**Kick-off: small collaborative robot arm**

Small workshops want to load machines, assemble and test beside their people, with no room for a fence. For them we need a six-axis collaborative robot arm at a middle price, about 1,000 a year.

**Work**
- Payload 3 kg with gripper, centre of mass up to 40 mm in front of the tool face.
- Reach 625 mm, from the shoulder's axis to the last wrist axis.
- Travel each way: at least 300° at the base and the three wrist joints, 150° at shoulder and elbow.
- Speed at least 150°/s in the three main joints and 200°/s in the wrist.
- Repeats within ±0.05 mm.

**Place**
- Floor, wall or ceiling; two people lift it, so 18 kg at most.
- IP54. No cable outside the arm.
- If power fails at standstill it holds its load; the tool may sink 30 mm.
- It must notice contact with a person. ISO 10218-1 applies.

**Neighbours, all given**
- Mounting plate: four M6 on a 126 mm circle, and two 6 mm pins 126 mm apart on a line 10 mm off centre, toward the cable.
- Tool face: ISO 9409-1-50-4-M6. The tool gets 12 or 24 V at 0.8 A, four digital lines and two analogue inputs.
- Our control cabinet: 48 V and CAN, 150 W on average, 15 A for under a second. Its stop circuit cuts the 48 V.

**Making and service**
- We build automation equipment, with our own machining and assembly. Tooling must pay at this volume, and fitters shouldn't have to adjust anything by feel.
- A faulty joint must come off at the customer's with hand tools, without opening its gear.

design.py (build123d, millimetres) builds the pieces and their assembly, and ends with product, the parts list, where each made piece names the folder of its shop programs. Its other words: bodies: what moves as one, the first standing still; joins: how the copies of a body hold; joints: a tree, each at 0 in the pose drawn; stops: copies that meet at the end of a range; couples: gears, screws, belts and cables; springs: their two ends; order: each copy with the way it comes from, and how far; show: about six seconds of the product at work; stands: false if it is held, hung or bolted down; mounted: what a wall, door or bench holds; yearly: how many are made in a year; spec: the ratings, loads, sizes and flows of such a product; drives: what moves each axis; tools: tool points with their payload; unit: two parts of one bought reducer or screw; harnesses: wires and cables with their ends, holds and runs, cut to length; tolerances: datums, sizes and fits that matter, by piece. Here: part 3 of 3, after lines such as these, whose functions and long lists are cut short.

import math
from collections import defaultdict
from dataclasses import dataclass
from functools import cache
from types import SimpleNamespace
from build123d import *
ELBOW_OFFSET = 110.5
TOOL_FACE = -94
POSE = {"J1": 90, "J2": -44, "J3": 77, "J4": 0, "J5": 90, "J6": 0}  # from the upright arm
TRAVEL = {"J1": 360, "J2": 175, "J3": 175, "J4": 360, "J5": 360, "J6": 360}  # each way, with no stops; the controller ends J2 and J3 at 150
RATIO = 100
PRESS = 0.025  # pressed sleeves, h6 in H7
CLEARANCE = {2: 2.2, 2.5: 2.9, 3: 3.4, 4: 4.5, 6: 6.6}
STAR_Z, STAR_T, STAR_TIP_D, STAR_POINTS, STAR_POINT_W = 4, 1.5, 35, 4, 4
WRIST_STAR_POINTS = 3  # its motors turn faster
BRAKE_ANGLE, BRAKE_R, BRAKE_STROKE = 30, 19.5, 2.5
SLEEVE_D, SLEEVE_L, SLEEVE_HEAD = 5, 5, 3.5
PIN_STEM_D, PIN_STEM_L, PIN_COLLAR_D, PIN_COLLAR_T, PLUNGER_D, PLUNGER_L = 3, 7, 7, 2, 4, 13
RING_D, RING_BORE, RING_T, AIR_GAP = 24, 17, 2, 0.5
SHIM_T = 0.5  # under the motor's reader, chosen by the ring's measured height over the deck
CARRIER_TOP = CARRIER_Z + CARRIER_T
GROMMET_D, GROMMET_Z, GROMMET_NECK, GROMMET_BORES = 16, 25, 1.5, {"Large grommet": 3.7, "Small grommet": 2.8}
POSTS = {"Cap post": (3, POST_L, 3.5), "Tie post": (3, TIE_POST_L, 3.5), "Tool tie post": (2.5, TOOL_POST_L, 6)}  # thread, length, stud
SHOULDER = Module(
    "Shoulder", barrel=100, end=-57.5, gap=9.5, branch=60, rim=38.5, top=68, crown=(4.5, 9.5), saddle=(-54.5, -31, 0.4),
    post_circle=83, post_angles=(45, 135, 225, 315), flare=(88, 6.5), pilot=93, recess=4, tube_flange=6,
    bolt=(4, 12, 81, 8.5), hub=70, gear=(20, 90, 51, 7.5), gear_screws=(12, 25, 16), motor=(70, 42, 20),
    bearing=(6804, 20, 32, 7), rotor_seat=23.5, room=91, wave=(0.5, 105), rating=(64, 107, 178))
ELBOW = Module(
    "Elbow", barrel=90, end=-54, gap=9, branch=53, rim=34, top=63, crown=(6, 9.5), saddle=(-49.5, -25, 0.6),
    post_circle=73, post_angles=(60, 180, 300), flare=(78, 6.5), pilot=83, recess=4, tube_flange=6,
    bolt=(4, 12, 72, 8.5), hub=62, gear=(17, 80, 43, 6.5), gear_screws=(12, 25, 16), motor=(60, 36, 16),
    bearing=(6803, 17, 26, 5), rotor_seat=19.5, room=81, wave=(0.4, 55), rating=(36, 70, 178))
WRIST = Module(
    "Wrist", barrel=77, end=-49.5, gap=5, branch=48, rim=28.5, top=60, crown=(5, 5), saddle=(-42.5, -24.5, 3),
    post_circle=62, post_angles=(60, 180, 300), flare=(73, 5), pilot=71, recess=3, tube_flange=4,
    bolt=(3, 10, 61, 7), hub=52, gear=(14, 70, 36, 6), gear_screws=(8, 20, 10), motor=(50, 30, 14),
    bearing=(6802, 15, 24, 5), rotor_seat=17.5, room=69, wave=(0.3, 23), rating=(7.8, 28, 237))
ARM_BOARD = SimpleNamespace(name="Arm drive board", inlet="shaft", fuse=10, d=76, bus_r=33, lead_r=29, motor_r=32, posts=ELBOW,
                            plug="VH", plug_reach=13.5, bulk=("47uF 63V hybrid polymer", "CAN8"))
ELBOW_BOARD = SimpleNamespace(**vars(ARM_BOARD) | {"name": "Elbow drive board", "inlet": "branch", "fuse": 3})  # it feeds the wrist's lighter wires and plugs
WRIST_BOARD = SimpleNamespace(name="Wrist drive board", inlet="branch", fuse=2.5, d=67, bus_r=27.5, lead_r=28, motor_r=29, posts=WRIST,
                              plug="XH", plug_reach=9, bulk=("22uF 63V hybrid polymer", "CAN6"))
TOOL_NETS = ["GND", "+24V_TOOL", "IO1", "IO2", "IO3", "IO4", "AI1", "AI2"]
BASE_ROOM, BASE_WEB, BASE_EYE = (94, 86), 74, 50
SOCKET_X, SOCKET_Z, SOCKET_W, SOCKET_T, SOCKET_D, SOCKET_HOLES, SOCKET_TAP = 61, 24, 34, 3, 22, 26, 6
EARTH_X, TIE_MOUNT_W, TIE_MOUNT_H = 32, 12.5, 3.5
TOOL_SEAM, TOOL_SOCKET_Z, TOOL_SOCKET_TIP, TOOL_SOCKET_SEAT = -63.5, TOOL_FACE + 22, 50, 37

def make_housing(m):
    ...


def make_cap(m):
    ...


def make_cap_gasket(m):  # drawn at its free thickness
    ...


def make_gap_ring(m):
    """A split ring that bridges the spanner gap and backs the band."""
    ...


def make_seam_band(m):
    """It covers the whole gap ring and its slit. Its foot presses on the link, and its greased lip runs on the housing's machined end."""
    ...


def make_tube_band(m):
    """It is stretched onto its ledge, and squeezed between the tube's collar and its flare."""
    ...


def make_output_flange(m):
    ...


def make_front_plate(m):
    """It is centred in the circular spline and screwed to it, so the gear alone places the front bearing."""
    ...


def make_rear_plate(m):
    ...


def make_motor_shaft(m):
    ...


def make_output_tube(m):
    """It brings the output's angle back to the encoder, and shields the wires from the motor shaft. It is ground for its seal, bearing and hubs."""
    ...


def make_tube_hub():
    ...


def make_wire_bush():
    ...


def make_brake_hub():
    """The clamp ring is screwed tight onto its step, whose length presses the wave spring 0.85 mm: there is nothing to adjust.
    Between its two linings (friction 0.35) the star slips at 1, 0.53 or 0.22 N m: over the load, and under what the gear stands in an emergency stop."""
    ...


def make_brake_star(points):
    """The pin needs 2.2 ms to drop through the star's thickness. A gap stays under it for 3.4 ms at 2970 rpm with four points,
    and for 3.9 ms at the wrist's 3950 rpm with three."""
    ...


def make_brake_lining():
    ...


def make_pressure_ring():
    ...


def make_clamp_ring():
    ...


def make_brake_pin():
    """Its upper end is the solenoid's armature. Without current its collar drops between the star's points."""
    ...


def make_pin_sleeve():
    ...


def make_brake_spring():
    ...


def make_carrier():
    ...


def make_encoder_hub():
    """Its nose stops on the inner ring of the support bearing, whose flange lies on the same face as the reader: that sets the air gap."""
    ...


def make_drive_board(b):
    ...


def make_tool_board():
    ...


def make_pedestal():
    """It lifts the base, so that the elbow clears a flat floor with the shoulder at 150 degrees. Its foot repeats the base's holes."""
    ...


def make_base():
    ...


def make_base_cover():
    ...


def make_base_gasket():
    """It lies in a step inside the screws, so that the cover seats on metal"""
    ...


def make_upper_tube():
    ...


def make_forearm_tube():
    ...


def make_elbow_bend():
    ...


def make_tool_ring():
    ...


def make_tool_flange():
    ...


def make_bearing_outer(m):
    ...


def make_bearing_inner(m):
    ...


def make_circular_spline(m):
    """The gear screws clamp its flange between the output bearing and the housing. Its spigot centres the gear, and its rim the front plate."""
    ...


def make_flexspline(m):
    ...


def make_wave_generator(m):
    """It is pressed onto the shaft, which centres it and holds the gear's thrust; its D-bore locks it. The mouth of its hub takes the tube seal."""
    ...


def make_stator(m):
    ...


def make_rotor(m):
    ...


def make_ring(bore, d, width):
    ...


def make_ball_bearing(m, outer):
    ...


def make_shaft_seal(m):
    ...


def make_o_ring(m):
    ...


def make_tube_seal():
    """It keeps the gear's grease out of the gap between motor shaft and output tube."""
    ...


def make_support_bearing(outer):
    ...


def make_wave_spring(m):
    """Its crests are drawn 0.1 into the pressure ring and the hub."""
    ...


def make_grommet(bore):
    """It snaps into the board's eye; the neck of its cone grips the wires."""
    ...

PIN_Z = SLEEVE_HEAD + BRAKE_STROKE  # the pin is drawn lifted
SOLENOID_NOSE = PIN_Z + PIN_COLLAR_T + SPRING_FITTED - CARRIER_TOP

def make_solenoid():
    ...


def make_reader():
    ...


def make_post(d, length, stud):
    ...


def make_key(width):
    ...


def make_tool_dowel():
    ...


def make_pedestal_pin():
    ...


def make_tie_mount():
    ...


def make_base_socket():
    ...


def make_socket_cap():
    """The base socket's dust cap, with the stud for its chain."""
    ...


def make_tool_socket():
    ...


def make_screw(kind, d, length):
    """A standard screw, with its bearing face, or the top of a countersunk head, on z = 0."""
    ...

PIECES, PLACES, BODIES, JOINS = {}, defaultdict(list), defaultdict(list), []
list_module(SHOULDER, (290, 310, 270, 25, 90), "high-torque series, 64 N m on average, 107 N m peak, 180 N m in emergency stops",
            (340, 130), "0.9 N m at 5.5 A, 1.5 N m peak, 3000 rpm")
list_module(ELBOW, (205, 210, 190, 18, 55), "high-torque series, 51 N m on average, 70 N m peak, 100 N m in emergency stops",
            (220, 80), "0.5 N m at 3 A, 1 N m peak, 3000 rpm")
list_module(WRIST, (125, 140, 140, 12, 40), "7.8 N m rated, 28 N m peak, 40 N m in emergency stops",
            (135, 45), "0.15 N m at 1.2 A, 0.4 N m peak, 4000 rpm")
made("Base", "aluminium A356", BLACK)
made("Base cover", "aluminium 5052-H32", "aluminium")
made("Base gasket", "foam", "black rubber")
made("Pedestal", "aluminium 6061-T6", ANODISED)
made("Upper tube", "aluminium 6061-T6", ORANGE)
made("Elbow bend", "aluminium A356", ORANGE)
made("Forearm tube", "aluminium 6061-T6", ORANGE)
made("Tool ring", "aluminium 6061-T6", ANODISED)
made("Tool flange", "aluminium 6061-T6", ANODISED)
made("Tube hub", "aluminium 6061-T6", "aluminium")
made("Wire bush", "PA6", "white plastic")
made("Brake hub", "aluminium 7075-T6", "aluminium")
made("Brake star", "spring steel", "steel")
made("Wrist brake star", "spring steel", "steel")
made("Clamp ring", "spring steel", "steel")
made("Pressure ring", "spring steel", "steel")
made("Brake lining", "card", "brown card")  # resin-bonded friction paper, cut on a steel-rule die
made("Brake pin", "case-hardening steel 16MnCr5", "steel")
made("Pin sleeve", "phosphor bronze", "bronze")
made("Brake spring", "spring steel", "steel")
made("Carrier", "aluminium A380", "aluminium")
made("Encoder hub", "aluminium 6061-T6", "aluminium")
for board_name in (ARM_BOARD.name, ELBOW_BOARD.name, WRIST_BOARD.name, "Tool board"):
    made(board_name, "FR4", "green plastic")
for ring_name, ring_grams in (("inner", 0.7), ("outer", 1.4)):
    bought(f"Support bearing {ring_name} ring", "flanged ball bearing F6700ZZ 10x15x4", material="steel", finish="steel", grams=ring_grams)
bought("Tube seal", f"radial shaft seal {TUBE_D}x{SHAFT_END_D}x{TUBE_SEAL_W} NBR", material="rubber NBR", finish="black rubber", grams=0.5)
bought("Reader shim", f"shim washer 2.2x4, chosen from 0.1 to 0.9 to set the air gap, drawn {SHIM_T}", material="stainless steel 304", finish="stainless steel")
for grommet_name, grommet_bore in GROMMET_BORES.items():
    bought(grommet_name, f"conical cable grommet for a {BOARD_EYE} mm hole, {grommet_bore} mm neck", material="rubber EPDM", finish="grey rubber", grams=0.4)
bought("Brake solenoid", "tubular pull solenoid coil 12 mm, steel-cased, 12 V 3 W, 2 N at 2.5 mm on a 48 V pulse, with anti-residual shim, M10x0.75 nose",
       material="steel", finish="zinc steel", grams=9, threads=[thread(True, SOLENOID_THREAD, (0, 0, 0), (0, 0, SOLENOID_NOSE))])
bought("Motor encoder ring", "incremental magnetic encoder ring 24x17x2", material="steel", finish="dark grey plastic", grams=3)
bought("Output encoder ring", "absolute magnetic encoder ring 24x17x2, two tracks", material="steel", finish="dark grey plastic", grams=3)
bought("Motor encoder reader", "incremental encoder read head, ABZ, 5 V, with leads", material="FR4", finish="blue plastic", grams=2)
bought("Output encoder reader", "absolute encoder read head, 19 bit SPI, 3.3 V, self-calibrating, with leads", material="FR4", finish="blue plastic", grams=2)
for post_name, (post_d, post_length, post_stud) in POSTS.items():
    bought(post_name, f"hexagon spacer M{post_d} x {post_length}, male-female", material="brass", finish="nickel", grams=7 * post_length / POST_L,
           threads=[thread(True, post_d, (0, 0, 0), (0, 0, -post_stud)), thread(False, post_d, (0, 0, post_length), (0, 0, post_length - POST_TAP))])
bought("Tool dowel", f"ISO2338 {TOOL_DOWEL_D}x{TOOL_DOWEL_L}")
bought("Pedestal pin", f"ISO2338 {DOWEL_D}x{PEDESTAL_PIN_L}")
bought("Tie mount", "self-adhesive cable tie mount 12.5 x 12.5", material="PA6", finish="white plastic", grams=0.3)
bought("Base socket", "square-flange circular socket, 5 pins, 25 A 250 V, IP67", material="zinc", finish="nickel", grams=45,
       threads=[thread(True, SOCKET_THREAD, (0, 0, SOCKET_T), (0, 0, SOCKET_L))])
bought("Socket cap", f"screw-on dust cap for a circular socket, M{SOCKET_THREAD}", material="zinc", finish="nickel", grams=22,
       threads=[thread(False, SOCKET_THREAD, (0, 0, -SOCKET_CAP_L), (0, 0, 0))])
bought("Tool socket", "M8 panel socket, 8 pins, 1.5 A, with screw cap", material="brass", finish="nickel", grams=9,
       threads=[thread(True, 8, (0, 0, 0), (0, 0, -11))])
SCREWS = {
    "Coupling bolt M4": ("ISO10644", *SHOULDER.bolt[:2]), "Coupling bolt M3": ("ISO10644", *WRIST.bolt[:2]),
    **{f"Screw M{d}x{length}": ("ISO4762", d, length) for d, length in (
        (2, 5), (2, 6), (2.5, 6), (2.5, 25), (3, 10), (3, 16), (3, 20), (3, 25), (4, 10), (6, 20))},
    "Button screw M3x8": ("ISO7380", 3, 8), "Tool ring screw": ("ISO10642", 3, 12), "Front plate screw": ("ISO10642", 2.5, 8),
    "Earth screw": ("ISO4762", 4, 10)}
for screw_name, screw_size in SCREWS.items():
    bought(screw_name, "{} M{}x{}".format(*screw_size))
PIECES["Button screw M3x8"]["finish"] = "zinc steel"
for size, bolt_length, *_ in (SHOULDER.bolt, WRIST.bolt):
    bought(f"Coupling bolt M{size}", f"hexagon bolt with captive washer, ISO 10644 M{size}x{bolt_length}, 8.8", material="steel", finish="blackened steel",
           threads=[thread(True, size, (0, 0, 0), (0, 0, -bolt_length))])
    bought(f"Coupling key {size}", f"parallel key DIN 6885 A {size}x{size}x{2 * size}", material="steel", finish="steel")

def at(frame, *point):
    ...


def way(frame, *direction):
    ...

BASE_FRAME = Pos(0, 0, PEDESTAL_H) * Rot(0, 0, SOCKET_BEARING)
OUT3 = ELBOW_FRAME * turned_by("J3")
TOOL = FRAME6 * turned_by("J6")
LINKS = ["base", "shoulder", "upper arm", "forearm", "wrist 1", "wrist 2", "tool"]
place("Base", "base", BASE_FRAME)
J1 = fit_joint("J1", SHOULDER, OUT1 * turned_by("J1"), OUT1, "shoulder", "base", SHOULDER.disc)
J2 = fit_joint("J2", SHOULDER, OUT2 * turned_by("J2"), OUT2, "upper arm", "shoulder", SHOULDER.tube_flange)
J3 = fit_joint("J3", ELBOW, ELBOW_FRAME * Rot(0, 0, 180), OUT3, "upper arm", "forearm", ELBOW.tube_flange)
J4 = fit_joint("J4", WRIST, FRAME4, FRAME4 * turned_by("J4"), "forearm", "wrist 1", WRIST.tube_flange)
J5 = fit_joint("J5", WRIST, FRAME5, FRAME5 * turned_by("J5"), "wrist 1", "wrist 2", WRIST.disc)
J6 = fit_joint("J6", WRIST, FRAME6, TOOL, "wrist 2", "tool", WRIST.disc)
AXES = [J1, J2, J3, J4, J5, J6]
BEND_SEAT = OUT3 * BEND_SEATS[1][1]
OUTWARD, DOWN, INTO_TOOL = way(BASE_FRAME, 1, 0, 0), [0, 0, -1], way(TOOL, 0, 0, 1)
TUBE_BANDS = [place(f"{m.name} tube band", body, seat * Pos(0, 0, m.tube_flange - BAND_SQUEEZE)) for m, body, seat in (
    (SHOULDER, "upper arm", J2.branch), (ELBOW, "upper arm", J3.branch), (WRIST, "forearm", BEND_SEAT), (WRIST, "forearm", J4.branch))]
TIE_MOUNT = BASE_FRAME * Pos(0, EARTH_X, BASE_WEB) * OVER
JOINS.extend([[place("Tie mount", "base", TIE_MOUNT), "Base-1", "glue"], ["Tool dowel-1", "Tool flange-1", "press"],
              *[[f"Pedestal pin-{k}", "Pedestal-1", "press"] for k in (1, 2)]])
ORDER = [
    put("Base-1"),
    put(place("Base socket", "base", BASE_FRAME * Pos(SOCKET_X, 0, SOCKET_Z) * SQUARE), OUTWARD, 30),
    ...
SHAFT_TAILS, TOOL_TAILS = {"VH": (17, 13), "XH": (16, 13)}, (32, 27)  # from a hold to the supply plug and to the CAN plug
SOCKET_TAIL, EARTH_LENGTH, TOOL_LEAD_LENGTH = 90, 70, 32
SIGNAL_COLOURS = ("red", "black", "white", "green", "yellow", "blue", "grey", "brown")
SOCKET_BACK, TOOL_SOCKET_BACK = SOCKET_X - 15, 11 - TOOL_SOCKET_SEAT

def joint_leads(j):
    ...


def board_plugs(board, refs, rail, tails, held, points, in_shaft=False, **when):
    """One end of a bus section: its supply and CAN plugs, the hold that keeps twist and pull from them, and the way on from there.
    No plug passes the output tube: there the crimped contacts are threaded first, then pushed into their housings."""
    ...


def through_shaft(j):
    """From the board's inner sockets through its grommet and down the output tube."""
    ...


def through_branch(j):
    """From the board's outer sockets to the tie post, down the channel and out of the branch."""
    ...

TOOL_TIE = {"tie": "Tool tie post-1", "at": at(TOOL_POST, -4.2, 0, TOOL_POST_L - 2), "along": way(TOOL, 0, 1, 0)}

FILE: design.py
TOOL_END = board_plugs("Tool board-1", ("J1", "J2"), "+48V", TOOL_TAILS, TOOL_TIE,
                       [at(TOOL, x, y, TOOL_SEAM + z) for x, y, z in ((11, -15, -4), (-2, -17, -4), (-5, -7, -2))])
BASE_END = SimpleNamespace(
    ends={"socket": {"on": "Base socket-1", "by": "solder", "at": at(BASE_FRAME, SOCKET_BACK, 0, SOCKET_Z - 2), "out": way(BASE_FRAME, -1, 0, 0),
                     "row": way(BASE_FRAME, 0, -1, 0), "pitch": 4}},
    rail="+48V", hold="tie", held={"tie": "Tie mount-1", "at": at(TIE_MOUNT, 0, 0, TIE_MOUNT_H + 2.5), "along": way(TIE_MOUNT, -1, 0, 0)},
    points=[at(BASE_FRAME, -32, 14, 52), at(BASE_FRAME, -14, 5, 32), at(BASE_FRAME, 0, 0, BASE_WEB - 6)],
    runs=[{"via": ["socket", SOCKET_TAIL, "tie"], "cover": "twisted"}], pins=[f"socket.{k}" for k in (1, 2, 3, 4)])


def bus(name, after, first, second, length, gauge, amps, until=None, between=(), **cover):
    """Two supply wires and the CAN pair, between two boards. Their first end is fitted while the couplings are open; the tail is passed
    through each link as it comes on, until the second end is held and plugged with the joint at mid-travel.
    Across a joint the fine-stranded wires lie loose, so that they wind round each other as freely one way as the other."""
    # There the CAN pair is twisted on its own and drawn as two wires
    trunk = {"via": [first.hold, length, *first.points, *between, *reversed(second.points), second.hold], **cover}
    rail = first.rail if first.rail == second.rail else f"{first.rail}>{second.rail}"
    wires = [(rail, f"AWG{gauge} silicone red", amps), ("GND", f"AWG{gauge} silicone black", amps),
             ("CANH", "AWG26 silicone blue", 0.05), ("CANL", "AWG26 silicone white", 0.05)]
    later = {"after": until} if until else {}
    return {"name": f"{name} bus", "after": after, "ends": first.ends | {plug: end | later for plug, end in second.ends.items()},
            "holds": {first.hold: first.held, second.hold: second.held | later}, "runs": [*first.runs, trunk, *second.runs],
            "wires": [[net, start, end, *size] for (net, *size), start, end in zip(wires, first.pins, second.pins)]}


HARNESSES = [
    *[harness for j in AXES for harness in joint_leads(j)],
    bus("base", "Tie mount-1", BASE_END, through_shaft(J1), 280, 18, 5, "@J1 module"),
    bus("shoulder", J1.tie_post, through_branch(J1), through_shaft(J2), 178, 20, 4, "@J2 module"),
    bus("upper arm", J3.tie_post, through_branch(J3), through_branch(J2), 280, 20, 3, "@upper arm", cover="twisted"),
    bus("forearm", "@upper arm", through_shaft(J3), through_branch(J4), 406, 22, 2, "@J4 module", [at(OUT3, 12, 0, 14 - ELBOW_OFFSET), at(BEND_SEAT, 0, 0, 0)]),
    bus("wrist 1", "@J4 module", through_shaft(J4), through_branch(J5), 147, 24, 1.3, "@J5 module"),
    bus("wrist 2", "@J5 module", through_shaft(J5), through_branch(J6), 147, 24, 1, "@J6 module"),
    bus("tool", "Tool tie post-1", TOOL_END, through_shaft(J6), 165, 24, 0.5, "@tool"),
    {"name": "earth", "after": "Earth screw-1",
     "ends": {"socket": {"on": "Base socket-1", "by": "solder", "at": at(BASE_FRAME, SOCKET_BACK, 0, SOCKET_Z + 6), "out": way(BASE_FRAME, -1, 0, 0)},
              "base": {"on": "Earth screw-1", "by": "ring M4", "at": at(BASE_FRAME, EARTH_X, 0, BASE_WEB), "out": way(BASE_FRAME, -1, 0, 0), "row": DOWN}},
     "runs": [["socket", EARTH_LENGTH, at(BASE_FRAME, 12, 0, 56), "base"]],
     "wires": [["PE", "socket.1", "base.1", "AWG18 silicone green-yellow"]]},
    {"name": "tool socket leads", "after": "Tool socket-1",
     "ends": {"socket": {"on": "Tool socket-1", "by": "lead", "at": at(TOOL, TOOL_SOCKET_BACK, 0, TOOL_SOCKET_Z), "out": way(TOOL, 1, 0, 0),
                         "row": way(TOOL, 0, -1, 0), "pitch": 0.85},
              "board": {"board": "Tool board-1", "ref": "J3", "fitted_in_place": True}},
     "runs": [["socket", TOOL_LEAD_LENGTH, "board"]],
     "wires": [[net, f"socket.{k}", f"board.{k}", f"AWG30 silicone {colour}", 0.8 if k < 3 else 0.1]
               for k, (net, colour) in enumerate(zip(TOOL_NETS, ("black", "red", *SIGNAL_COLOURS[2:])), 1)]}]


# ---------------------------------------------------------------- assembly
def copies(piece, shape=None):
    shape = shape or make_screw(*SCREWS[piece])
    return [frame * shape for frame in PLACES[piece]]


if __name__ == "__main__":
    assembly = Compound(children=[
        *copies("Base", make_base()),  # Base
        *copies("Base cover", make_base_cover()),  # Base cover
        *copies("Base gasket", make_base_gasket()),  # Base gasket
        *copies("Pedestal", make_pedestal()),  # Pedestal
        *copies("Base socket", make_base_socket()),  # Base socket
        *copies("Socket cap", make_socket_cap()),  # Socket cap
        *copies("Tie mount", make_tie_mount()),  # Tie mount
        *copies("Upper tube", make_upper_tube()),  # Upper tube
        *copies("Elbow bend", make_elbow_bend()),  # Elbow bend
        *copies("Forearm tube", make_forearm_tube()),  # Forearm tube
        *copies("Tool ring", make_tool_ring()),  # Tool ring
        *copies("Tool flange", make_tool_flange()),  # Tool flange
        *copies("Tool board", make_tool_board()),  # Tool board
        *copies("Tool socket", make_tool_socket()),  # Tool socket
        *copies("Shoulder housing", make_housing(SHOULDER)),  # Shoulder housing
        *copies("Shoulder cap", make_cap(SHOULDER)),  # Shoulder cap
        *copies("Shoulder cap gasket", make_cap_gasket(SHOULDER)),  # Shoulder cap gasket
        *copies("Shoulder gap ring", make_gap_ring(SHOULDER)),  # Shoulder gap ring
        *copies("Shoulder seam band", make_seam_band(SHOULDER)),  # Shoulder seam band
        *copies("Shoulder tube band", make_tube_band(SHOULDER)),  # Shoulder tube band
        *copies("Shoulder output flange", make_output_flange(SHOULDER)),  # Shoulder output flange
        *copies("Shoulder front plate", make_front_plate(SHOULDER)),  # Shoulder front plate
        *copies("Shoulder rear plate", make_rear_plate(SHOULDER)),  # Shoulder rear plate
        *copies("Shoulder motor shaft", make_motor_shaft(SHOULDER)),  # Shoulder motor shaft
        *copies("Shoulder output tube", make_output_tube(SHOULDER)),  # Shoulder output tube
        *copies("Shoulder circular spline", make_circular_spline(SHOULDER)),  # Shoulder circular spline
        *copies("Shoulder flexspline", make_flexspline(SHOULDER)),  # Shoulder flexspline
        *copies("Shoulder wave generator", make_wave_generator(SHOULDER)),  # Shoulder wave generator
        *copies("Shoulder stator", make_stator(SHOULDER)),  # Shoulder stator
        *copies("Shoulder rotor", make_rotor(SHOULDER)),  # Shoulder rotor
        *copies("Shoulder shaft seal", make_shaft_seal(SHOULDER)),  # Shoulder shaft seal
        *copies("Shoulder output bearing outer", make_bearing_outer(SHOULDER)),  # Shoulder output bearing outer
        *copies("Shoulder output bearing inner", make_bearing_inner(SHOULDER)),  # Shoulder output bearing inner
        *copies("Shoulder bearing outer ring", make_ball_bearing(SHOULDER, outer=True)),  # Shoulder bearing outer ring
        *copies("Shoulder bearing inner ring", make_ball_bearing(SHOULDER, outer=False)),  # Shoulder bearing inner ring
        *copies("Shoulder O-ring", make_o_ring(SHOULDER)),  # Shoulder O-ring
        *copies("Elbow housing", make_housing(ELBOW)),  # Elbow housing
        *copies("Elbow cap", make_cap(ELBOW)),  # Elbow cap
        *copies("Elbow cap gasket", make_cap_gasket(ELBOW)),  # Elbow cap gasket
        *copies("Elbow gap ring", make_gap_ring(ELBOW)),  # Elbow gap ring
        *copies("Elbow seam band", make_seam_band(ELBOW)),  # Elbow seam band
        *copies("Elbow tube band", make_tube_band(ELBOW)),  # Elbow tube band
        *copies("Elbow output flange", make_output_flange(ELBOW)),  # Elbow output flange
        *copies("Elbow front plate", make_front_plate(ELBOW)),  # Elbow front plate
        *copies("Elbow rear plate", make_rear_plate(ELBOW)),  # Elbow rear plate
        *copies("Elbow motor shaft", make_motor_shaft(ELBOW)),  # Elbow motor shaft
        *copies("Elbow output tube", make_output_tube(ELBOW)),  # Elbow output tube
        *copies("Elbow circular spline", make_circular_spline(ELBOW)),  # Elbow circular spline
        *copies("Elbow flexspline", make_flexspline(ELBOW)),  # Elbow flexspline
        *copies("Elbow wave generator", make_wave_generator(ELBOW)),  # Elbow wave generator
        *copies("Elbow stator", make_stator(ELBOW)),  # Elbow stator
        *copies("Elbow rotor", make_rotor(ELBOW)),  # Elbow rotor
        *copies("Elbow shaft seal", make_shaft_seal(ELBOW)),  # Elbow shaft seal
        *copies("Elbow output bearing outer", make_bearing_outer(ELBOW)),  # Elbow output bearing outer
        *copies("Elbow output bearing inner", make_bearing_inner(ELBOW)),  # Elbow output bearing inner
        *copies("Elbow bearing outer ring", make_ball_bearing(ELBOW, outer=True)),  # Elbow bearing outer ring
        *copies("Elbow bearing inner ring", make_ball_bearing(ELBOW, outer=False)),  # Elbow bearing inner ring
        *copies("Elbow O-ring", make_o_ring(ELBOW)),  # Elbow O-ring
        *copies("Wrist housing", make_housing(WRIST)),  # Wrist housing
        *copies("Wrist cap", make_cap(WRIST)),  # Wrist cap
        *copies("Wrist cap gasket", make_cap_gasket(WRIST)),  # Wrist cap gasket
        *copies("Wrist gap ring", make_gap_ring(WRIST)),  # Wrist gap ring
        *copies("Wrist seam band", make_seam_band(WRIST)),  # Wrist seam band
        *copies("Wrist tube band", make_tube_band(WRIST)),  # Wrist tube band
        *copies("Wrist output flange", make_output_flange(WRIST)),  # Wrist output flange
        *copies("Wrist front plate", make_front_plate(WRIST)),  # Wrist front plate
        *copies("Wrist rear plate", make_rear_plate(WRIST)),  # Wrist rear plate
        *copies("Wrist motor shaft", make_motor_shaft(WRIST)),  # Wrist motor shaft
        *copies("Wrist output tube", make_output_tube(WRIST)),  # Wrist output tube
        *copies("Wrist circular spline", make_circular_spline(WRIST)),  # Wrist circular spline
        *copies("Wrist flexspline", make_flexspline(WRIST)),  # Wrist flexspline
        *copies("Wrist wave generator", make_wave_generator(WRIST)),  # Wrist wave generator
        *copies("Wrist stator", make_stator(WRIST)),  # Wrist stator
        *copies("Wrist rotor", make_rotor(WRIST)),  # Wrist rotor
        *copies("Wrist shaft seal", make_shaft_seal(WRIST)),  # Wrist shaft seal
        *copies("Wrist output bearing outer", make_bearing_outer(WRIST)),  # Wrist output bearing outer
        *copies("Wrist output bearing inner", make_bearing_inner(WRIST)),  # Wrist output bearing inner
        *copies("Wrist bearing outer ring", make_ball_bearing(WRIST, outer=True)),  # Wrist bearing outer ring
        *copies("Wrist bearing inner ring", make_ball_bearing(WRIST, outer=False)),  # Wrist bearing inner ring
        *copies("Wrist O-ring", make_o_ring(WRIST)),  # Wrist O-ring
        *copies("Tube hub", make_tube_hub()),  # Tube hub
        *copies("Wire bush", make_wire_bush()),  # Wire bush
        *copies("Brake hub", make_brake_hub()),  # Brake hub
        *copies("Brake star", make_brake_star(STAR_POINTS)),  # Brake star
        *copies("Wrist brake star", make_brake_star(WRIST_STAR_POINTS)),  # Wrist brake star
        *copies("Clamp ring", make_clamp_ring()),  # Clamp ring
        *copies("Pressure ring", make_pressure_ring()),  # Pressure ring
        *copies("Brake lining", make_brake_lining()),  # Brake lining
        *copies("Shoulder wave spring", make_wave_spring(SHOULDER)),  # Shoulder wave spring
        *copies("Elbow wave spring", make_wave_spring(ELBOW)),  # Elbow wave spring
        *copies("Wrist wave spring", make_wave_spring(WRIST)),  # Wrist wave spring
        *copies("Brake pin", make_brake_pin()),  # Brake pin
        *copies("Pin sleeve", make_pin_sleeve()),  # Pin sleeve
        *copies("Brake spring", make_brake_spring()),  # Brake spring
        *copies("Carrier", make_carrier()),  # Carrier
        *copies("Encoder hub", make_encoder_hub()),  # Encoder hub
        *copies("Support bearing outer ring", make_support_bearing(outer=True)),  # Support bearing outer ring
        *copies("Support bearing inner ring", make_support_bearing(outer=False)),  # Support bearing inner ring
        *copies("Tube seal", make_tube_seal()),  # Tube seal
        *copies("Reader shim", make_ring(CLEARANCE[2], 4, SHIM_T)),  # Reader shim
        *copies("Large grommet", make_grommet(GROMMET_BORES["Large grommet"])),  # Large grommet
        *copies("Small grommet", make_grommet(GROMMET_BORES["Small grommet"])),  # Small grommet
        *copies("Cap post", make_post(*POSTS["Cap post"])),  # Cap post
        *copies("Tie post", make_post(*POSTS["Tie post"])),  # Tie post
        *copies("Tool tie post", make_post(*POSTS["Tool tie post"])),  # Tool tie post

        *copies("Brake solenoid", make_solenoid()),  # Brake solenoid
        *copies("Motor encoder ring", make_ring(RING_BORE, RING_D, RING_T)),  # Motor encoder ring
        *copies("Motor encoder reader", make_reader()),  # Motor encoder reader
        *copies("Output encoder ring", make_ring(RING_BORE, RING_D, RING_T)),  # Output encoder ring
        *copies("Output encoder reader", make_reader()),  # Output encoder reader
        *copies("Arm drive board", make_drive_board(ARM_BOARD)),  # Arm drive board
        *copies("Elbow drive board", make_drive_board(ELBOW_BOARD)),  # Elbow drive board
        *copies("Wrist drive board", make_drive_board(WRIST_BOARD)),  # Wrist drive board
        *copies("Coupling key 4", make_key(SHOULDER.key)),  # Coupling key 4
        *copies("Coupling key 3", make_key(WRIST.key)),  # Coupling key 3
        *copies("Tool dowel", make_tool_dowel()),  # Tool dowel
        *copies("Pedestal pin", make_pedestal_pin()),  # Pedestal pin
        *copies("Coupling bolt M4"),  # Coupling bolt M4
        *copies("Coupling bolt M3"),  # Coupling bolt M3
        *copies("Screw M2x5"),  # Screw M2x5
        *copies("Screw M2x6"),  # Screw M2x6
        *copies("Screw M2.5x6"),  # Screw M2.5x6
        *copies("Screw M2.5x25"),  # Screw M2.5x25
        *copies("Screw M3x10"),  # Screw M3x10
        *copies("Screw M3x16"),  # Screw M3x16
        *copies("Screw M3x20"),  # Screw M3x20
        *copies("Screw M3x25"),  # Screw M3x25
        *copies("Screw M4x10"),  # Screw M4x10
        *copies("Screw M6x20"),  # Screw M6x20
        *copies("Button screw M3x8"),  # Button screw M3x8
        *copies("Tool ring screw"),  # Tool ring screw
        *copies("Front plate screw"),  # Front plate screw
        *copies("Earth screw"),  # Earth screw
    ])

product = {
    "name": "Six-axis collaborative robot arm, 3 kg",
    "yearly": 1000,
    "pieces": PIECES,
    "bodies": dict(BODIES),
    "joins": JOINS,
    "joints": [
        *[{"name": j.name, "type": "hinge", "on": inner, "moves": outer, "at": at(j.frame, 0, 0, j.m.gear_front + j.m.gear[3]),
           "axis": way(j.frame, 0, 0, 1), "range": [-TRAVEL[j.name] - POSE[j.name], TRAVEL[j.name] - POSE[j.name]]}
          for j, inner, outer in zip(AXES, LINKS, LINKS[1:])],
        *[{"name": f"{j.name} rotor", "type": "hinge", "on": j.body, "moves": f"{j.name} rotor", "at": at(j.frame, 0, 0, 0),
           "axis": way(j.frame, 0, 0, -1 if j in (J1, J2) else 1)} for j in AXES],
        *[{"name": f"{j.name} brake", "type": "slide", "on": j.body, "moves": f"{j.name} brake pin", "at": at(j.brake, 0, 0, PIN_Z),
           "axis": way(j.frame, 0, 0, -1), "range": [0, BRAKE_STROKE]} for j in AXES]],
    # The arm is drawn with power on and the pins lifted; a pin drops once a gap of the star comes under it
    "stops": [{"joint": f"{j.name} brake", "at": end, "between": [j.pin, stop]} for j in AXES for end, stop in ((0, j.solenoid), (BRAKE_STROKE, j.sleeve))],
    "springs": [{"copy": j.spring, "from": [f"{j.name} brake pin", at(j.brake, 0, 0, PIN_Z + PIN_COLLAR_T)],
                 "to": [j.body, at(j.brake, 0, 0, CARRIER_TOP + SOLENOID_NOSE)]} for j in AXES],
    # Against the housing a rotor turns 100 times for one turn of the output, the other way
    "couples": [{"follows": f"{j.name} rotor", "drive": j.name, "ratio": -RATIO, "between": [j.generator, j.flexspline], "unit": True} for j in AXES],
    "drives": [{"joint": j.name, "by": [j.stator, j.rotor], "rated": j.m.rating[0], "peak": j.m.rating[1], "speed": j.m.rating[2], "brake": True} for j in AXES],
    "tools": [{"on": "Tool flange-1", "at": at(TOOL, 0, 0, TOOL_FACE), "payload_kg": 3}],
    "tolerances": {"Pin sleeve": {"features": [{"at": [(SLEEVE_D + PRESS) / 2, 0, -SLEEVE_L / 2], "size": "h6"}]}},
    "harnesses": HARNESSES,
    "order": ORDER,
    "show": [{"move": {"J1": -35, "J2": 59, "J3": 18, "J4": 20, "J5": 0, "J6": 0}, "seconds": 1.4},
             {"move": {"J1": -35, "J2": 34, "J3": 3, "J4": -20, "J5": 0, "J6": 0}, "seconds": 0.7},
             {"move": {"J1": 30, "J2": 24, "J3": -7, "J4": 10, "J5": -50, "J6": 180}, "seconds": 1.2},
             {"move": {"J1": 85, "J2": 94, "J3": -27, "J4": 10, "J5": 0, "J6": 360}, "seconds": 1.3},
             {"move": {"J1": 0, "J2": 0, "J3": 0, "J4": 0, "J5": 0, "J6": 0}, "seconds": 2.4}],
    "stands": False,
    "mounted": ["Pedestal-1"],
    "spec": {"grams": 17000, "volts": 48, "watts": 150, "ip": 54, "mates": [["Tool flange-1", "PCD 50"], ["Pedestal-1", "PCD 126"]]},
}
